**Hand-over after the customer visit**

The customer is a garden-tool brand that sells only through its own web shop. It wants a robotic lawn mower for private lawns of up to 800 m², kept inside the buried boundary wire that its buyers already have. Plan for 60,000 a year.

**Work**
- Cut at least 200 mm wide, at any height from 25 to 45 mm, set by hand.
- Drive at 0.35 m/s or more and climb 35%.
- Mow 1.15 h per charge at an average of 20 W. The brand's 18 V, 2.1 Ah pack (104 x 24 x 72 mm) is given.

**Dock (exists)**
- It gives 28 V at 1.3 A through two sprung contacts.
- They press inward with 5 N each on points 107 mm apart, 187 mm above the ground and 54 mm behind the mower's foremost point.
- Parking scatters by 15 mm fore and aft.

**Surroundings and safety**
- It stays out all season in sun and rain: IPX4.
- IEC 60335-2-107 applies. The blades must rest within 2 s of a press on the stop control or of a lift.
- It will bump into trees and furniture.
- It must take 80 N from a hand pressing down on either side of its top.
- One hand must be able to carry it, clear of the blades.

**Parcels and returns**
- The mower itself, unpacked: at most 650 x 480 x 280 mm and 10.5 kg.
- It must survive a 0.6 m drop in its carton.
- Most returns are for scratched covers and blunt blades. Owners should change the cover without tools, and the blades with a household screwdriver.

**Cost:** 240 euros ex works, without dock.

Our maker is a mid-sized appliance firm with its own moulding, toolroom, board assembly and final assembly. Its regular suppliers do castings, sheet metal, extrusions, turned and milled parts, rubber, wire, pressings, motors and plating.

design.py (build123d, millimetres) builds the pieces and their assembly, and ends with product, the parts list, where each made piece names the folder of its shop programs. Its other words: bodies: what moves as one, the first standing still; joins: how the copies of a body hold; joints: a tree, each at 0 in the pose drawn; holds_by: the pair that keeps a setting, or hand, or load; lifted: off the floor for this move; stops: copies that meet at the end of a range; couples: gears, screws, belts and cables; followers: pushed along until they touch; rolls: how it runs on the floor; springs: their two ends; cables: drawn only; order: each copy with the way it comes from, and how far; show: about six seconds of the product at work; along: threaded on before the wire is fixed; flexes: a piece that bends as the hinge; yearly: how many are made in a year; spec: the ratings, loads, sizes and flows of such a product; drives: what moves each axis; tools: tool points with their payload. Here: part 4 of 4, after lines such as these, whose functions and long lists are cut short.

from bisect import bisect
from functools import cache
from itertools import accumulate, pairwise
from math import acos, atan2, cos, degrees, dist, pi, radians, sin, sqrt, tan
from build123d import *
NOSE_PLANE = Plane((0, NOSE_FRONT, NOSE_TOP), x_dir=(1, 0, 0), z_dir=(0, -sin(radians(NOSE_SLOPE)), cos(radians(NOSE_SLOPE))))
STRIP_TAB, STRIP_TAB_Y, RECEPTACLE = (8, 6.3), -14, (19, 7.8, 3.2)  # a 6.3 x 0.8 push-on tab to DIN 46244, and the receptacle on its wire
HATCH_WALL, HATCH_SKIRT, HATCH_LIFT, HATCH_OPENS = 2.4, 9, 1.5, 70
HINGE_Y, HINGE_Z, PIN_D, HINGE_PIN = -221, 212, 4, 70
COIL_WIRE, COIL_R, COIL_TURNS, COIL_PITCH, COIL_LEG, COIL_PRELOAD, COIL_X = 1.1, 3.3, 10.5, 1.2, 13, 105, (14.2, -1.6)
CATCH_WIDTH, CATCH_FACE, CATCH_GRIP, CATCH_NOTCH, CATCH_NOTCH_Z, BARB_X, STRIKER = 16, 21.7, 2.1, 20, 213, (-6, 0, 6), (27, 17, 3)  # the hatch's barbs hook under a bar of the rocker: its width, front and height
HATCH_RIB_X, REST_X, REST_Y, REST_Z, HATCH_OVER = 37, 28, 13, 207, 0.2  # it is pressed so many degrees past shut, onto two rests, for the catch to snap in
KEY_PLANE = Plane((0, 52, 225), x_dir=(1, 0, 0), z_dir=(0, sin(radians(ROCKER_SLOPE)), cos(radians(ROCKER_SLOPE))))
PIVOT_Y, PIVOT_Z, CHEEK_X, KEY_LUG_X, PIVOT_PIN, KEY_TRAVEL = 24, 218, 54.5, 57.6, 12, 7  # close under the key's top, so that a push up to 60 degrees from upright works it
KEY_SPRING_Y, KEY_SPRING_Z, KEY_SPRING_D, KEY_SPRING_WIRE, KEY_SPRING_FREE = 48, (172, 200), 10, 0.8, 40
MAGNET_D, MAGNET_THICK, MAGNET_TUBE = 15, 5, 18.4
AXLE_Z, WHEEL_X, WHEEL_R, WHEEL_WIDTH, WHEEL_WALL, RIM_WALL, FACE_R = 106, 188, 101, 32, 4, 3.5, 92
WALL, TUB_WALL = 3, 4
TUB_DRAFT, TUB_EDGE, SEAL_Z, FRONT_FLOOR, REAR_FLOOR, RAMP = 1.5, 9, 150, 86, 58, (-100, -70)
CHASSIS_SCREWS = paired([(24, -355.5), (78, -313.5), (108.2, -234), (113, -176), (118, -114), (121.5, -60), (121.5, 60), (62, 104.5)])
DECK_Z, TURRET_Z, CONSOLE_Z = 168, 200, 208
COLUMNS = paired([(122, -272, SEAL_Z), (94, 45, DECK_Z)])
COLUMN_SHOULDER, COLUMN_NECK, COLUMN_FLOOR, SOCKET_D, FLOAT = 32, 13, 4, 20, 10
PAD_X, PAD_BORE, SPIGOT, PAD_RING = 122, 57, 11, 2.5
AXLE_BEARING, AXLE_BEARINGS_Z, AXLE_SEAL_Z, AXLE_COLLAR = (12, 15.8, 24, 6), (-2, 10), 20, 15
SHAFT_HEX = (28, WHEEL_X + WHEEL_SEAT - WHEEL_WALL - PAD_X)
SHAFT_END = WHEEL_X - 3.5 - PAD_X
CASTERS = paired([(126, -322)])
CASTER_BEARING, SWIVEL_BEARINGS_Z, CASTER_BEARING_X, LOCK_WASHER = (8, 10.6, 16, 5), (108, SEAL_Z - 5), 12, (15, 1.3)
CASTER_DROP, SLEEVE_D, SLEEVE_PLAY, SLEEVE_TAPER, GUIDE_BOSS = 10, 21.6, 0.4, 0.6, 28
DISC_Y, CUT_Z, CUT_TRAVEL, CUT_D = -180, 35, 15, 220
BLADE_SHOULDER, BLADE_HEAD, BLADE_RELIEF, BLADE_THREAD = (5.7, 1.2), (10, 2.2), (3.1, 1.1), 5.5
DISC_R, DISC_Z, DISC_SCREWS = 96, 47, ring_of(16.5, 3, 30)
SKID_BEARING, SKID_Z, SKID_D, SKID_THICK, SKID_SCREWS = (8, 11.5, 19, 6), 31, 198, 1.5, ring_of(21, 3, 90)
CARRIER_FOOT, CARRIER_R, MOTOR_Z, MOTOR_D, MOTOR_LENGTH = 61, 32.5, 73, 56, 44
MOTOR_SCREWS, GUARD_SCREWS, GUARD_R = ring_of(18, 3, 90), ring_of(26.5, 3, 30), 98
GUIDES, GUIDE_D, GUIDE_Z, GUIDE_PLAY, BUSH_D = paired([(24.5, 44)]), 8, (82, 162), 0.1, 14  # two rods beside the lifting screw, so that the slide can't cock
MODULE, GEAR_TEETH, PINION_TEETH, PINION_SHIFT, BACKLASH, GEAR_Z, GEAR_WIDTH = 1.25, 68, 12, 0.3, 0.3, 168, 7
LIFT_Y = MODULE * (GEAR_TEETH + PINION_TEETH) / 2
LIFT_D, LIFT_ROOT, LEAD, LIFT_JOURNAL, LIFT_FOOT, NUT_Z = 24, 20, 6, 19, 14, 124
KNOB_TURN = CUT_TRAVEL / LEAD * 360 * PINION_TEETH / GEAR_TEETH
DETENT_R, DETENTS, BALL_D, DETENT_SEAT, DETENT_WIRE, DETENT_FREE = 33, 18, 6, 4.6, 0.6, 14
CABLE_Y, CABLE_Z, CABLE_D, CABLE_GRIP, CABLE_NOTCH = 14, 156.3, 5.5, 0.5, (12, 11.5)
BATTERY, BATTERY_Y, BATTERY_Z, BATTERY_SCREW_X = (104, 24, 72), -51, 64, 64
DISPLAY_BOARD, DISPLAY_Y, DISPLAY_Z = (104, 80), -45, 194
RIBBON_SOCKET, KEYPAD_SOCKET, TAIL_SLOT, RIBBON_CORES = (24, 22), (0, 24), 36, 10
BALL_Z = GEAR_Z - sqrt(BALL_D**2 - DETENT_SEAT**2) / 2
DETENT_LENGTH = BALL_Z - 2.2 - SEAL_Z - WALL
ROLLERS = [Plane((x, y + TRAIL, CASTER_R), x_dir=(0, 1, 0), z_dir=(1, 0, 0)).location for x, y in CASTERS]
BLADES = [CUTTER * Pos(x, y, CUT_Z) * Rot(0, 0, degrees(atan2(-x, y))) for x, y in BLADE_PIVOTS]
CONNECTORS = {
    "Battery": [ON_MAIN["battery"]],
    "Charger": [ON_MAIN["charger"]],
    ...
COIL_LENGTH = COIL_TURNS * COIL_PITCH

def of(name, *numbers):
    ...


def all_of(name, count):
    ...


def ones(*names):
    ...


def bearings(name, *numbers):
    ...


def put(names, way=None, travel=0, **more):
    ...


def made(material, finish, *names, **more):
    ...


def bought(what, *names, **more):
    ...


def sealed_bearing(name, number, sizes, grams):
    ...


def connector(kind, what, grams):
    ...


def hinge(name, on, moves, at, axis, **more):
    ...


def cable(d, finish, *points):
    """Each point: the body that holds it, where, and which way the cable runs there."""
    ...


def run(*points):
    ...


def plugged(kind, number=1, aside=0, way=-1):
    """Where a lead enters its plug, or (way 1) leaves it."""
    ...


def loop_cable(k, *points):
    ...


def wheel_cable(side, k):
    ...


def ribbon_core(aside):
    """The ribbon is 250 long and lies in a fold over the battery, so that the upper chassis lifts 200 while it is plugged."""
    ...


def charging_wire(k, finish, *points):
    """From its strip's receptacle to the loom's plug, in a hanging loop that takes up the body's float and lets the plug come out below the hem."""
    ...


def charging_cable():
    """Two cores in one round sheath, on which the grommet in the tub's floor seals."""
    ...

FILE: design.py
def keypad_tail():
    """Round the display board's rear edge to the socket on its underside, where it is plugged once the board is screwed in."""
    slot, edge, socket = DISPLAY_Y + TAIL_SLOT, DISPLAY_Y + DISPLAY_BOARD[1] / 2, DISPLAY_Y + KEYPAD_SOCKET[1] + 3
    points = [((slot, CONSOLE_Z), BELOW), ((slot, CONSOLE_Z - 4), BELOW), ((edge + 4, DISPLAY_Z + 2), BELOW), ((edge + 4, DISPLAY_Z - 14), BELOW), ((edge, DISPLAY_Z - 18), AHEAD), ((edge - 4, DISPLAY_Z - 14), ABOVE), ((edge - 4, DISPLAY_Z - 5), ABOVE), ((edge - 8, DISPLAY_Z - 0.8), AHEAD), ((socket, DISPLAY_Z - 0.8), AHEAD)]
    return cable(0.3, "clear", *run(*(((0, *at), way) for at, way in points)))


ABOVE, BELOW, AHEAD, BEHIND, LEFT, RIGHT = (0, 0, 1), (0, 0, -1), (0, -1, 0), (0, 1, 0), (1, 0, 0), (-1, 0, 0)
SIDES = [(1, "left", LEFT, RIGHT), (2, "right", RIGHT, LEFT)]
GREY, GLOSS, BLACK = "#6a6a68 plastic", "#40434b plastic", "#232426 plastic"
STAINLESS = {"material": "stainless steel 304", "finish": "stainless steel"}
GEARMOTOR = "brushless planetary gear motor 42 mm, 18 V 12 W, 35 rpm, 2 N m, with Hall sensors"
CUTTING_MOTOR = "brushless motor 56 mm, 18 V 25 W, 2300 rpm, with Hall sensors, sealed to IP65 with a shaft seal"

SOLDERED = {
    "Main board-1": ones("Battery socket", "Charger socket", "Ribbon socket") + all_of("Motor socket", 3) + all_of("Loop socket", 2),
    "Loop board-1": of("Loop socket", 3),
    "Loop board-2": of("Loop socket", 4),
    "Display board-1": of("Ribbon socket", 2),
}


def drive_steps(k, side, out, into):
    inner, outer = 2 * k - 1, 2 * k
    # The anvil backs the outer bearing through the empty inner seat while the shaft goes in; a sleeve on both its rings then presses the inner bearing home
    steps = [put(of("Motor housing", k)), put(bearings("Axle", outer), out, 25), put(of("Shaft seal", k), out, 15), put(of("Wheel shaft", k), out, 45)]
    steps += [put(bearings("Axle", inner), into, 25), put(of("Circlip", k), into, 20), put(of("Gearmotor", k) + of("Gearmotor output", k), into, 25)]
    steps += [put(of("Gearmotor screw", *range(3 * k - 2, 3 * k + 1)), into, 90), put(of("Housing O-ring", k), into, 100)]
    return [{"group": f"{side} drive", "steps": steps}, put([f"@{side} drive"], out, 110), put(of("Housing screw", *range(4 * k - 3, 4 * k + 1)), out, 30)]


def caster_steps(k, side, out, into):
    first, second = 2 * k - 1, 2 * k
    roller = [put(of("Caster inner half", k)), put(of("Caster outer half", k), RIGHT, 20), put(of("Caster screw", *range(3 * k - 2, 3 * k + 1)), RIGHT, 40), put(bearings("Caster", first), LEFT, 15), put(bearings("Caster", second), RIGHT, 15)]
    caster = [put(of("Caster spindle", k)), put(of("Caster cross pin", k), AHEAD, 15), put(of("Swivel cross pin", k), RIGHT, 15), {"group": f"{side} roller", "steps": roller}, put([f"@{side} roller"], RIGHT, 60)]
    caster.append(put(of("Caster lock washer", k), RIGHT, 15))
    sleeve = [put(of("Caster sleeve", k)), put(of("Lift magnet", k), ABOVE, 15), put(bearings("Swivel", first), BELOW, 20), put(bearings("Swivel", second), ABOVE, 20)]
    sleeve += [{"group": f"{side} caster", "steps": caster}, put([f"@{side} caster"], BELOW, 80), put(of("Swivel lock washer", k), ABOVE, 15)]
    return [{"group": f"{side} sleeve", "steps": sleeve}, put([f"@{side} sleeve"], BELOW, 90), put(of("Sleeve washer", k), ABOVE, 15), put(of("Sleeve screw", k), ABOVE, 25)]


def wheel_steps(k, side, out, into):
    return [put(of(name, k), out, 50) for name in ("Wheel", "Wheel face", "Wheel washer", "Wheel nut", "Hub cap")]


product = {
    "name": "Robotic lawn mower",
    "yearly": 60000,
    "pieces": {
        **made("ASA", GREY, "Body", "Key rocker"),
        **made("ASA", GLOSS, "Top cover", "Hatch", "Left wing", "Right wing"),
        **made("ASA", "#e2432a plastic", "Stop key"),
        **made("ASA", "#b9bbbd plastic", "Wheel face"),
        **made("PP", "#343537 plastic", "Rear bumper"),
        **made("PP", "#4a4b4c plastic", "Hub cap"),
        **made("PP-GF30", BLACK, "Lower chassis", "Wheel"),
        **made("PP", BLACK, "Guard", "Board clamp"),
        **made("PC-ABS", BLACK, "Upper chassis", "Strip holder", "Battery holder"),
        **made("PBT-GF30", BLACK, "Motor housing"),
        **made("acetal (POM)", BLACK, "Caster sleeve"),
        **made("PA6-GF30", BLACK, "Motor carrier", "Bridge", "Cutting disc", "Bearing housing", "Bearing cover", "Hatch support", "Tilt support", "Caster inner half", "Caster outer half"),
        **made("acetal (POM)", "white plastic", "Lifting screw", "Height gear"),
        **made("acetal (POM)", "#e8701a plastic", "Height knob"),
        **made("rubber NR", "black rubber", "Column"),
        **made("rubber EPDM", "black rubber", "Cable seal"),
        **made("PC", "clear", "Display pane"),
        **made("stainless steel 303", "stainless steel", "Wheel shaft", threads=[{"male": True, "d": 12, "pitch": 1.75, "from": [0, 0, SHAFT_END], "to": [0, 0, SHAFT_HEX[1] + 3]}]),
        **made("free-cutting steel 11SMnPb30", "zinc steel", "Disc hub"),
        **made("stainless steel 304", "stainless steel", "Caster spindle", "Key spring", "Detent spring"),
        **made("stainless spring steel 301", "stainless steel", "Hatch spring"),
        **made("stainless steel 430", "stainless steel", "Skid plate"),
        **made("stainless steel 420", "stainless steel", "Blade"),
        **made("bolt steel 23MnB4", "zinc steel", "Blade screw", threads=[{"male": True, "d": 4, "pitch": 0.7, "from": [0, 0, BLADE_SHOULDER[1] + BLADE_THREAD], "to": [0, 0, BLADE_SHOULDER[1] + BLADE_RELIEF[1]]}]),
        **made("brass C260", "gold", "Charging strip"),
        **made("mild steel S235", "zinc steel", "Ballast"),
        **made("FR4", "green", "Main board", "Loop board", "Display board"),
        **bought("TAPPING 4.2x16", "Chassis screw", "Column screw", "Tilt support screw", "Battery screw", "Clamp screw", "Bridge screw"),
        **bought("TAPPING 4.2x13", "Housing screw", "Support screw", "Bumper screw", "Sleeve screw"),
        **bought("TAPPING 4.2x22", "Ballast screw"),
        **bought("TAPPING 3.5x13", "Caster screw", "Guard screw", "Cover screw", "Holder screw"),
        **bought("TAPPING 2.9x13", "Gearmotor screw"),
        **bought("TAPPING 2.9x9.5", "Display screw", "Key screw"),
        # The machine screws, the blade screws and the wheel nuts go in with thread locker, which isn't drawn
        **bought("ISO7380 M4x8", "Motor screw", "Disc screw", **STAINLESS),
        **bought("ISO7380 M4x10", "Centre screw", **STAINLESS),
        **bought("ISO4026 M4x5", "Hub set screw", **STAINLESS),
        **bought("ISO4035 M12", "Wheel nut"),
        **bought("INSERT M4x6", "Blade insert"),
        **bought(f"headed hinge pin {PIN_D} x {HINGE_PIN} for plastics, knurled under the head", "Hinge pin", **STAINLESS, grams=7),
        **bought(f"hinge pin {PIN_D} x {PIVOT_PIN} for plastics, knurled at one end", "Key pin", **STAINLESS, grams=1.2),  # the knurl goes in last and is drawn smooth
        **bought(f"ISO2338 {GUIDE_D}x{GUIDE_Z[1] - GUIDE_Z[0]}", "Guide rod", **STAINLESS),
        **bought(f"MAGNET {MAGNET_D}x{MAGNET_THICK}", "Stop magnet", "Hatch magnet", "Lift magnet"),
        **bought(f"BALL {BALL_D}", "Detent ball", **STAINLESS),
        **bought(f"ORING 56x{PAD_RING}", "Housing O-ring"),
        **bought("ORING 26x2", "Cover O-ring"),
        **sealed_bearing("Axle", 6901, AXLE_BEARING, 10),
        **sealed_bearing("Swivel", 688, CASTER_BEARING, 3.9),
        **sealed_bearing("Caster", 688, CASTER_BEARING, 3.9),
        **sealed_bearing("Skid", 698, SKID_BEARING, 7.2),
        **bought("large or penny washer ISO7093 M12, 37 x 3, zinc steel", "Wheel washer", material="mild steel S235", finish="zinc steel", grams=22),
        **bought("large or penny washer ISO7093 M4, 12 x 1, stainless", "Sleeve washer", "Centre washer", **STAINLESS, grams=0.8),
        **bought("flanged steel spacer 8 x 4 for M4, flange 16 x 1.2", "Column bush", material="mild steel S235", finish="zinc steel", grams=2.5),
        **bought("push-on crimp receptacle 6.3 x 0.8, a tinned spring clip, 16 A", "Strip receptacle", material="phosphor bronze", finish="zinc steel", grams=0.8),
        **bought("spring pin ISO 8752 2 x 10", "Swivel cross pin", "Caster cross pin", material="stainless spring steel 301", finish="stainless steel"),
        **bought("shaft circlip DIN 471 12 x 1, groove 11.5 x 1.1", "Circlip", material="spring steel", finish="blackened steel", grams=0.5, flexible=True),
        **bought("push-on lock washer for an 8 mm shaft", "Swivel lock washer", "Caster lock washer", material="stainless spring steel 301", finish="stainless steel", grams=0.5),
        **bought("rotary shaft seal 15 x 28 x 7, type A, nbr", "Shaft seal", material="rubber NBR", finish="black rubber", grams=5.5),
        **bought("sealing grommet for a 12 mm hole and a 5 mm cable", "Grommet", material="rubber EPDM", finish="black rubber", grams=1),
        **bought("blind grommet for a 16 mm hole", "Service plug", material="rubber EPDM", finish="black rubber", grams=1.5),
        **bought("EPDM sponge sealing cord 4 mm", "Chassis seal", "Well seal", material="foam", finish="black rubber"),
        **bought("self-adhesive foam pad 18 x 20 x 3", "Battery pad", material="foam", finish="black rubber"),
        **bought("self-adhesive breather membrane 22 mm, on polyester", "Breather", material="PET", finish="white plastic", grams=0.3),
        **bought("barrel damper 10 x 8, 0.01 N m", "Damper", "Damper core", material="acetal (POM)", finish="black plastic", grams=0.5),
        **bought(GEARMOTOR, "Gearmotor", material="mild steel S235", finish="zinc steel", grams=520),
        **bought(GEARMOTOR, "Gearmotor output", material="steel C45", finish="steel", grams=8),
        **bought(CUTTING_MOTOR, "Cutting motor", material="mild steel S235", finish="zinc steel", grams=450, threads=[{"male": False, "d": 4, "pitch": 0.7, "from": [x, y, MOTOR_Z], "to": [x, y, MOTOR_Z + 8]} for x, y in MOTOR_SCREWS]),
        **bought(CUTTING_MOTOR, "Cutting motor shaft", material="steel C45", finish="steel", grams=18),
        **bought("lithium-ion battery pack 18 V 2.1 Ah, five 18650 cells, with protection and thermistor", "Battery", material="ABS", finish="black plastic", grams=300),
        **connector("Battery", "Micro-Fit 3.0, 4 poles, 8.5 A", 1.2),
        **connector("Charger", "Micro-Fit 3.0, 2 poles, 8.5 A", 0.7),
        **connector("Motor", "Micro-Fit 3.0, 8 poles, 7 A", 2),
        **connector("Ribbon", "IDC 2.54, 10 poles, 1 A", 1.6),
        **connector("Loom", "Superseal 1.5, 2 poles, 14 A, sealed", 5),
        **connector("Loop", "modular 6P6C, 1.5 A", 2),
        **bought("ferrite sleeve 14.3 x 28.6 for a 5 mm cable", "Ferrite sleeve", material="ferrite", finish="#3a3a3c plastic", grams=20),
        **bought("graphic LCD 128 x 32 with backlight, 3.3 V 0.1 W", "Display", material="glass", finish="#9fb09a plastic", grams=22),
        **bought("self-adhesive membrane keypad, eight keys and an on-off key", "Keypad", material="PET", finish="#303236 plastic", grams=10),
    },
    "bodies": {
        "chassis": ones("Lower chassis"),
        **{f"{side} wheel": [f"{name}-{k}" for name in ("Wheel", "Wheel face", "Wheel washer", "Wheel nut", "Hub cap", "Wheel shaft", "Circlip", "Gearmotor output")] + of("Axle bearing inner ring", 2 * k - 1, 2 * k) for k, side, *_ in SIDES},
        **{f"{side} sleeve": [f"{name}-{k}" for name in ("Caster sleeve", "Lift magnet", "Sleeve washer", "Sleeve screw")] + of("Swivel bearing outer ring", 2 * k - 1, 2 * k) for k, side, *_ in SIDES},
        **{f"{side} spindle": of("Caster spindle", k) + [copy for at in ("Swivel", "Caster") for copy in of(f"{at} bearing inner ring", 2 * k - 1, 2 * k) + of(f"{at} cross pin", k) + of(f"{at} lock washer", k)] for k, side, *_ in SIDES},
        **{f"{side} roller": of("Caster inner half", k) + of("Caster outer half", k) + of("Caster screw", *range(3 * k - 2, 3 * k + 1)) + of("Caster bearing outer ring", 2 * k - 1, 2 * k) for k, side, *_ in SIDES},
        "knob": ones("Height knob", "Height gear"),
        "lifting screw": ones("Lifting screw"),
        "detent": ones("Detent ball"),
        "carrier": ones("Motor carrier", "Cutting motor", "Guard") + all_of("Motor screw", 3) + all_of("Guard screw", 3),
        "disc": ones("Cutting motor shaft", "Disc hub", "Hub set screw", "Cutting disc", "Centre washer", "Centre screw") + all_of("Disc screw", 3) + all_of("Blade insert", 3) + all_of("Blade screw", 3) + all_of("Skid bearing inner ring", 2),
        **{f"blade {k}": of("Blade", k) for k in (1, 2, 3)},
        "skid plate": ones("Skid plate", "Bearing housing", "Bearing cover", "Cover O-ring") + all_of("Cover screw", 3) + all_of("Skid bearing outer ring", 2),
        "hatch": ones("Hatch", "Hatch magnet", "Hinge pin", "Damper core"),
        "key": ones("Key rocker", "Stop key", "Stop magnet") + all_of("Key screw", 2) + all_of("Key pin", 2),
        "body": ones("Body", "Top cover", "Rear bumper", "Left wing", "Right wing", "Strip holder", "Holder screw") + all_of("Bumper screw", 3) + all_of("Charging strip", 2) + all_of("Strip receptacle", 2),
    },

    "joins": [
        # Shoulders, clips and lock washers hold all bearings endwise; their rings are pressed into reamed seats, and are a firm push fit on wheel shafts and spindles, named press too
        *[[f"{name} bearing outer ring-{n}", seat, "press"] for k in (1, 2) for n in (2 * k - 1, 2 * k) for name, seat in (("Axle", f"Motor housing-{k}"), ("Swivel", f"Caster sleeve-{k}"), ("Caster", f"Caster {'inner' if n % 2 else 'outer'} half-{k}"))],
        *[[f"{name} bearing inner ring-{n}", f"{shaft}-{k}", "press"] for k in (1, 2) for n in (2 * k - 1, 2 * k) for name, shaft in (("Axle", "Wheel shaft"), ("Swivel", "Caster spindle"), ("Caster", "Caster spindle"))],
        *[[f"{at} {stop}-{k}", f"Caster spindle-{k}", "press"] for k in (1, 2) for at in ("Swivel", "Caster") for stop in ("lock washer", "cross pin")],
        *[[copy, "Bearing housing-1", "press"] for copy in all_of("Skid bearing outer ring", 2)],
        *[[f"{a}-{k}", f"{b}-{k}", how] for k in (1, 2) for a, b, how in (("Shaft seal", "Motor housing", "press"), ("Circlip", "Wheel shaft", "snap"), ("Hub cap", "Wheel face", "snap"), ("Lift magnet", "Caster sleeve", "press"), ("Strip receptacle", "Charging strip", "clamp"))],
        *[[copy, "Cutting disc-1", "press"] for copy in all_of("Blade insert", 3)],  # knurled, and set with heat
        *[[copy, "Key rocker-1", "press"] for copy in all_of("Key pin", 2)],
        *[[copy, "Lower chassis-1", "press"] for copy in all_of("Guide rod", 2)],
        *[[copy, "Upper chassis-1", "glue"] for copy in ones("Keypad", "Display pane", "Breather")],
        ["Grommet-1", "Lower chassis-1", "snap"],
        ["Service plug-1", "Lower chassis-1", "snap"],
        ["Loom socket-1", "Lower chassis-1", "snap"],
        ["Display-1", "Display board-1", "solder"],
        *[[copy, board, "solder"] for board, copies_on in SOLDERED.items() for copy in copies_on],
        *[[f"{kind} plug-{k}", f"{kind} socket-{k}", "snap"] for kind, places in CONNECTORS.items() for k in range(1, len(places) + 1)],
        ["Keypad-1", "Display pane-1", "glue"],
        ["Battery pad-1", "Battery holder-1", "glue"],
        ["Height knob-1", "Height gear-1", "press"],  # keyed by a flat; it pulls off by hand, and the shut hatch keeps it on
        ["Hinge pin-1", "Hatch-1", "press"],
        ["Hinge pin-1", "Damper core-1", "press"],
        ["Damper-1", "Hatch support-1", "press"],  # a push fit: its rib takes the torque, and its flange is shut in between two lugs
        ["Stop magnet-1", "Key rocker-1", "glue"],
        ["Hatch magnet-1", "Hatch-1", "glue"],
        ["Top cover-1", "Body-1", "snap"],
        *[[copy, "Body-1", "snap"] for copy in all_of("Column", 4)],
        *[[f"Column-{k}", f"Column bush-{k}", "overmould"] for k in range(1, 5)],
    ],
    "joints": [
        *[hinge(f"{side} wheel", "chassis", f"{side} wheel", (out[0] * PAD_X, 0, AXLE_Z), LEFT) for k, side, out, _ in SIDES],
        *[{"name": f"{side} drop", "type": "slide", "on": "chassis", "moves": f"{side} sleeve", "at": [*CASTERS[k - 1], SEAL_Z], "axis": ABOVE, "range": [-CASTER_DROP, 0], "holds_by": "load", "lifted": True} for k, side, *_ in SIDES],
        *[hinge(f"{side} swivel", f"{side} sleeve", f"{side} spindle", (*CASTERS[k - 1], SEAL_Z), ABOVE) for k, side, *_ in SIDES],
        *[hinge(f"{side} caster", f"{side} spindle", f"{side} roller", ROLLERS[k - 1].position, LEFT) for k, side, *_ in SIDES],
        hinge("knob", "chassis", "knob", (0, DISC_Y, GEAR_Z), ABOVE, range=[-KNOB_TURN, KNOB_TURN], holds_by=["Detent ball-1", "Height gear-1"]),
        hinge("lifting screw", "chassis", "lifting screw", (0, DISC_Y + LIFT_Y, GEAR_Z), ABOVE),
        {"name": "cutting height", "type": "slide", "on": "chassis", "moves": "carrier", "at": [0, DISC_Y, NUT_Z], "axis": ABOVE, "range": [-CUT_TRAVEL, CUT_TRAVEL]},
        {"name": "detent", "type": "slide", "on": "chassis", "moves": "detent", "at": [-DETENT_R, DISC_Y, BALL_Z], "axis": ABOVE, "range": [-1.3, 0]},
        hinge("disc", "carrier", "disc", (0, DISC_Y, DISC_Z), ABOVE),
        *[hinge(f"blade {k}", "disc", f"blade {k}", place.position, ABOVE) for k, place in enumerate(BLADES, 1)],
        hinge("skid plate", "disc", "skid plate", (0, DISC_Y, SKID_Z), ABOVE),
        hinge("stop key", "chassis", "key", (0, PIVOT_Y, PIVOT_Z), RIGHT, range=[0, KEY_TRAVEL]),
        hinge("hatch", "chassis", "hatch", (0, HINGE_Y, HINGE_Z), LEFT, range=[-HATCH_OVER, HATCH_OPENS], after={"stop key": KEY_TRAVEL}),
        # The body slides on all four columns, which also give 5 to each side
        {"name": "body float", "type": "slide", "on": "chassis", "moves": "body", "at": [COLUMNS[0][0], COLUMNS[0][1] + COLUMN_NECK / 2, SEAL_Z + COLUMN_SHOULDER / 2], "axis": BEHIND, "range": [-FLOAT, FLOAT], "flexes": "Column-1"},
    ],
    "stops": [
        *[{"joint": f"{side} drop", "at": at, "between": [f"{name}-{k}", "Lower chassis-1"]} for k, side, *_ in SIDES for at, name in ((0, "Caster sleeve"), (-CASTER_DROP, "Sleeve washer"))],
        {"joint": "cutting height", "at": -CUT_TRAVEL, "between": ["Motor carrier-1", "Lower chassis-1"]},
        {"joint": "cutting height", "at": CUT_TRAVEL, "between": ["Motor carrier-1", "Bridge-1"]},
        {"joint": "stop key", "at": 0, "between": ["Key rocker-1", "Upper chassis-1"]},
        {"joint": "stop key", "at": KEY_TRAVEL, "between": ["Key rocker-1", "Upper chassis-1"]},
        {"joint": "body float", "at": -FLOAT, "between": ["Rear bumper-1", "Lower chassis-1"]},
        {"joint": "body float", "at": FLOAT, "between": ["Body-1", "Upper chassis-1"]},
        {"joint": "hatch", "at": -HATCH_OVER, "between": ["Hatch-1", "Upper chassis-1"]},
        {"joint": "hatch", "at": HATCH_OPENS, "between": ["Hatch-1", "Hatch support-1"]},
    ],
    "couples": [
        {"follows": "lifting screw", "drive": "knob", "ratio": -GEAR_TEETH / PINION_TEETH, "between": ["Lifting screw-1", "Height gear-1"]},
        {"follows": "cutting height", "drive": "lifting screw", "ratio": -LEAD / 360, "between": ["Motor carrier-1", "Lifting screw-1"]},
    ],
    "followers": [{"joint": "detent", "between": ["Detent ball-1", "Height gear-1"], "toward": 1}],
    "springs": [
        {"copy": "Detent spring-1", "from": ["chassis", [-DETENT_R, DISC_Y, SEAL_Z + WALL]], "to": ["detent", [-DETENT_R, DISC_Y, SEAL_Z + WALL + DETENT_LENGTH]]},
        {"copy": "Key spring-1", "from": ["chassis", [0, KEY_SPRING_Y, KEY_SPRING_Z[0]]], "to": ["key", [0, KEY_SPRING_Y, KEY_SPRING_Z[1]]]},
        *[{"copy": f"Hatch spring-{k}", "from": ["chassis", [x, HINGE_Y + COIL_LEG, HINGE_Z - COIL_R]], "to": ["hatch", [x - COIL_LENGTH, HINGE_Y + COIL_LEG, HINGE_Z + COIL_R]]} for k, x in enumerate(COIL_X, 1)],
    ],
    "drives": [
        *[{"joint": f"{side} wheel", "by": of("Gearmotor", k) + of("Gearmotor output", k), "rated": 2, "peak": 4.5, "speed": 210} for k, side, *_ in SIDES],
        {"joint": "disc", "by": ones("Cutting motor", "Cutting motor shaft"), "rated": 0.09, "peak": 0.15, "speed": 13800},
    ],
    "tools": [{"on": "Cutting disc-1", "at": [0, DISC_Y, CUT_Z], "payload_kg": 0}],
    "rolls": {"along": AHEAD, "wheels": [[f"{side} {joint}", *of(tyre, k)] for k, side, *_ in SIDES for joint, tyre in (("wheel", "Wheel"), ("caster", "Caster inner half"))]},
    # Rails: 18 V from the battery through a 7 A fuse and the main switch Q1 (4 A at the most), which the keypad's on-off key turns on and the controller then holds;
    # off, the pack feeds only the charger's 50 uA. 5 V 1 A from the step-down converter for the motors' Hall sensors; 3.3 V 0.3 A from the regulator for controllers,
    # sensors, radio and display. 28 V from the dock goes through the charging strips, the loom, plug J5 and a diode to charger U10, which it powers: 1.3 A to
    # 20.8 V within 0.7%, with a precharge for a flat pack and the pack's thermistor, whether the mower is on or off.
    # Left and right wheel motor (0.7 A, 1.5 A peak): drivers U2 and U3, plugs J2 and J3. Cutting motor (1.5 A, 2.5 A peak): driver U4, plug J4. Each driver
    # gives 1.75 A, 2.5 A peak, drives all three phases with sine waves, and has its own enable; each cable has three phases and five cores for the Hall sensors, which are the encoders.
    # Loop sensors, with upright coils, and the front board's two lift switches: jacks J6 and J7. Display, keypad, on-off key, hatch switches and radio: the ribbon at J8.
    # Tilt and knocks: accelerometer U7. Frost: a thermistor on the main board. Time of day for the mowing schedule: clock U15 with its watch crystal.
    # Stop circuit, two channels. The controller reads the stop key (U9), the hatch and each caster, and brakes the wheel motors, and the disc too as long as the latch leaves its driver on. Without it, the stop key (U8), the open hatch
    # or both casters down clear latch U13. It switches the cutting motor's driver off at once and lets relay K1 drop, whose rest contacts short that motor's windings;
    # the wheel motors' drivers go off 1.5 s later, when braking is over. The controller times the disc's stop by its Hall sensors, and refuses START after a slow one.
    # The latch stays cleared until the controller, after START and
    # with the hatch shut, gives it a new edge. A lost magnet or an open lead reads as a stop.
    "cables": [
        cable(5, "black rubber", *run(((-25, BATTERY_Y, BATTERY_Z + BATTERY[2]), ABOVE), ((-24, -31, 156), BEHIND), ((-20, 40, 150), BEHIND)), plugged("Battery")),
        wheel_cable(1, 1),
        wheel_cable(-1, 2),
        cable(
            CABLE_D,
            "black rubber",
            ("carrier", (19, DISC_Y - 8, MOTOR_Z + MOTOR_LENGTH), (-0.3, -0.4, 1)),
            ("carrier", (0, DISC_Y - 21, 128), (-1, 0, 0.1)),
            ("carrier", (-20, DISC_Y - 2, 130), BEHIND),
            *run(((2, DISC_Y + CABLE_Y + 1, 142), (1, 0, 0.6)), ((32, DISC_Y + CABLE_Y, CABLE_Z), LEFT), ((58, DISC_Y + CABLE_Y, CABLE_Z), LEFT), ((78, -145, 155), BEHIND), ((76, -40, 154), BEHIND), ((42, 45, 150), BEHIND)),
            plugged("Motor", 3),
        ),
        loop_cable(1, ((-31, -294, 156), (-0.7, 1, 0)), ((-70, -225, 150), BEHIND), ((-76, -60, 150), BEHIND), ((-95, 48, 152), BEHIND)),
        loop_cable(2, ((-4, 48, 134), (1, -0.2, 0.2)), ((72, 32, 143), (1, 0, 0.2)), ((95, 50, 152), BEHIND)),
        charging_wire(1, "red plastic", ("body", (-8, -394, 130), BELOW)),
        charging_wire(2, "black plastic", ("body", (8, -390, 130), BELOW)),
        charging_cable(),
        *[ribbon_core(1.27 * (k - (RIBBON_CORES - 1) / 2)) for k in range(RIBBON_CORES)],
        keypad_tail(),
    ],
    # Cable seal, grommet and ferrite sleeves are threaded on their leads before the plugs are crimped, and come in with them
    "order": [
        put(ones("Lower chassis")),
        put(ones("Service plug", "Grommet"), BELOW, 20),
        put(ones("Loom socket"), AHEAD, 30),
        put(all_of("Guide rod", 2), ABOVE, 90),
        *[step for side in SIDES for step in caster_steps(*side)],
        put(ones("Ballast"), ABOVE, 110),
        put(all_of("Ballast screw", 2), ABOVE, 110),
        *[step for side in SIDES for step in drive_steps(*side)],
        {"group": "cutting module", "steps": [
            put(ones("Motor carrier")),
            put(ones("Cutting motor", "Cutting motor shaft"), ABOVE, 90),
            put(all_of("Motor screw", 3), BELOW, 30),
            put(ones("Disc hub"), BELOW, 30),
            put(ones("Hub set screw"), BEHIND, 30),
            put(ones("Lifting screw"), ABOVE, 48, lead=LEAD, at=[0, DISC_Y + LIFT_Y, NUT_Z]),
        ]},
        put(["@cutting module"], ABOVE, 140),
        put(ones("Cable seal"), ABOVE, 20),
        put(ones("Bridge"), ABOVE, 40),
        put(all_of("Bridge screw", 4), ABOVE, 30),
        put(ones("Detent spring"), ABOVE, 25),
        put(ones("Detent ball"), ABOVE, 15),
        put(ones("Height gear"), ABOVE, 25),
        *[step for board, way in zip(SOLDERED, (AHEAD, BEHIND, BEHIND)) for step in ({"group": board, "steps": [put([board]), put(SOLDERED[board], way, 20)]}, put([f"@{board}"], ABOVE, 100))],
        put(all_of("Board clamp", 4), ABOVE, 60),
        put(all_of("Clamp screw", 4), ABOVE, 70),
        put(ones("Battery"), ABOVE, 100),
        {"group": "holder", "steps": [put(ones("Battery holder")), put(ones("Battery pad"), BELOW, 15)]},
        put(["@holder"], ABOVE, 40),
        put(all_of("Battery screw", 2), ABOVE, 40),
        put(of("Loop plug", 3), ABOVE, 45),
        put(of("Loop plug", 4), path=[[0, 0, 14], [0, -6, 0], [0, 0, 60]]),
        put(of("Loop plug", 1), RIGHT, 14),
        put(of("Loop plug", 2), LEFT, 14),
        put(all_of("Ferrite sleeve", 2), ABOVE, 60),
        put(all_of("Motor plug", 3) + ones("Charger plug", "Battery plug"), AHEAD, 14),
        put(ones("Chassis seal"), ABOVE, 20),
        {"group": "lid", "steps": [
            put(ones("Upper chassis")),
            put(ones("Breather"), BELOW, 25),
            put(ones("Well seal"), BELOW, 25),
            put(ones("Display pane"), ABOVE, 10),
            put(ones("Keypad"), ABOVE, 10),
            {"group": "display", "steps": [put(ones("Display board")), put(ones("Display"), ABOVE, 10), put(of("Ribbon socket", 2), BELOW, 10), put(of("Ribbon plug", 2), BELOW, 14)]},
            put(["@display"], BELOW, 65),
            put(all_of("Display screw", 4), BELOW, 65),
            put(ones("Key spring"), ABOVE, 15),
            {"group": "key", "steps": [put(ones("Key rocker")), put(ones("Stop magnet"), BELOW, 15), put(ones("Stop key"), KEY_PLANE.z_dir, 15), put(all_of("Key screw", 2), -KEY_PLANE.z_dir, 40)]},
            put(["@key"], ABOVE, 45),
            *[put(of("Key pin", k), out, 40) for k, _, out, _ in SIDES],
            put(ones("Hatch support"), ABOVE, 20),
            put(all_of("Support screw", 2), ABOVE, 30),
            put(ones("Damper", "Damper core"), LEFT, 20),
        ]},
        put(ones("Ribbon plug"), AHEAD, 14),  # with the lid held 150 above the tub
        put(["@lid"], ABOVE, 80),
        put(all_of("Chassis screw", len(CHASSIS_SCREWS)), ABOVE, 30),
        put(ones("Height knob"), ABOVE, 25),
        put(all_of("Hatch spring", 2), ABOVE, 20),
        {"group": "hatch", "steps": [put(ones("Hatch")), put(ones("Hatch magnet"), BELOW, 15)]},
        put(["@hatch"], path=[[0, CATCH_GRIP + 0.2, 0], [0, 0, 50]]),
        put(ones("Hinge pin"), RIGHT, 80),
        *[step for k in range(1, 5) for step in ({"group": f"column {k}", "steps": [put(of("Column bush", k)), put(of("Column", k), ABOVE, 10)]}, put([f"@column {k}"], ABOVE, 30))],
        put(all_of("Tilt support", 2), ABOVE, 30),
        put(all_of("Column screw", 4) + all_of("Tilt support screw", 2), ABOVE, 80),
        put(ones("Guard"), BELOW, 45),
        put(all_of("Guard screw", 3), BELOW, 40),
        {"group": "disc", "steps": [put(ones("Cutting disc")), *[put(all_of(name, 3), BELOW, 15) for name in ("Blade insert", "Blade", "Blade screw")]]},
        put(["@disc"], BELOW, 35),
        put(all_of("Disc screw", 3), BELOW, 35),
        {"group": "skid bearing", "steps": [put(ones("Bearing housing")), put(bearings("Skid", 2), BELOW, 20), put(bearings("Skid", 1), BELOW, 20)]},
        put(["@skid bearing"], BELOW, 25),
        *[put(ones(name), BELOW, 20) for name in ("Centre washer", "Centre screw", "Skid plate", "Cover O-ring", "Bearing cover")],
        put(all_of("Cover screw", 3), BELOW, 25),
        *[step for side in SIDES for step in wheel_steps(*side)],
        {"group": "body", "steps": [
            put(ones("Body")),
            *[put([f"{side.capitalize()} wing-1"], out, 35) for _, side, out, _ in SIDES],
            *[put(of("Charging strip", k), out, 35) for k, _, out, _ in SIDES],
            *[put(of("Strip receptacle", k), path=[list(Vector(into) * (STRIP_TAB[0] - 0.2)), list(-NOSE_PLANE.z_dir * 160)]) for k, _, _, into in SIDES],
            put(ones("Strip holder"), -NOSE_PLANE.z_dir, 160),
            put(ones("Holder screw"), BELOW, 150),
            put(ones("Rear bumper"), BELOW, 140),
            put(all_of("Bumper screw", 3), AHEAD, 30),
        ]},
        put(["@body"], ABOVE, 200),
        put(ones("Loom plug"), BELOW, 70),
        put(ones("Top cover"), ABOVE, 70),
    ],
    "show": [
        {"move": {"stop key": KEY_TRAVEL}, "seconds": 0.3},
        {"move": {"hatch": HATCH_OPENS}, "seconds": 0.8},
        {"move": {"knob": -100}, "seconds": 0.8},
        {"move": {"hatch": 0}, "seconds": 0.7},
        {"move": {"stop key": 0}, "seconds": 0.3},
        {"move": {"roll": 600, "disc": -3600}, "seconds": 2, "steady": True},
        {"move": {"body float": FLOAT - 1, "disc": -3960}, "seconds": 0.2},
        {"move": {"body float": 0, "left swivel": 180, "right swivel": 180, "disc": -4680}, "seconds": 0.4},
        {"move": {"roll": 300, "disc": -6480}, "seconds": 1, "steady": True},
    ],
    "spec": {"size": [593, 430, 250], "grams": 9400, "volts": 18, "watts": 20, "ip": 4, "run_hours": 1.15},
}
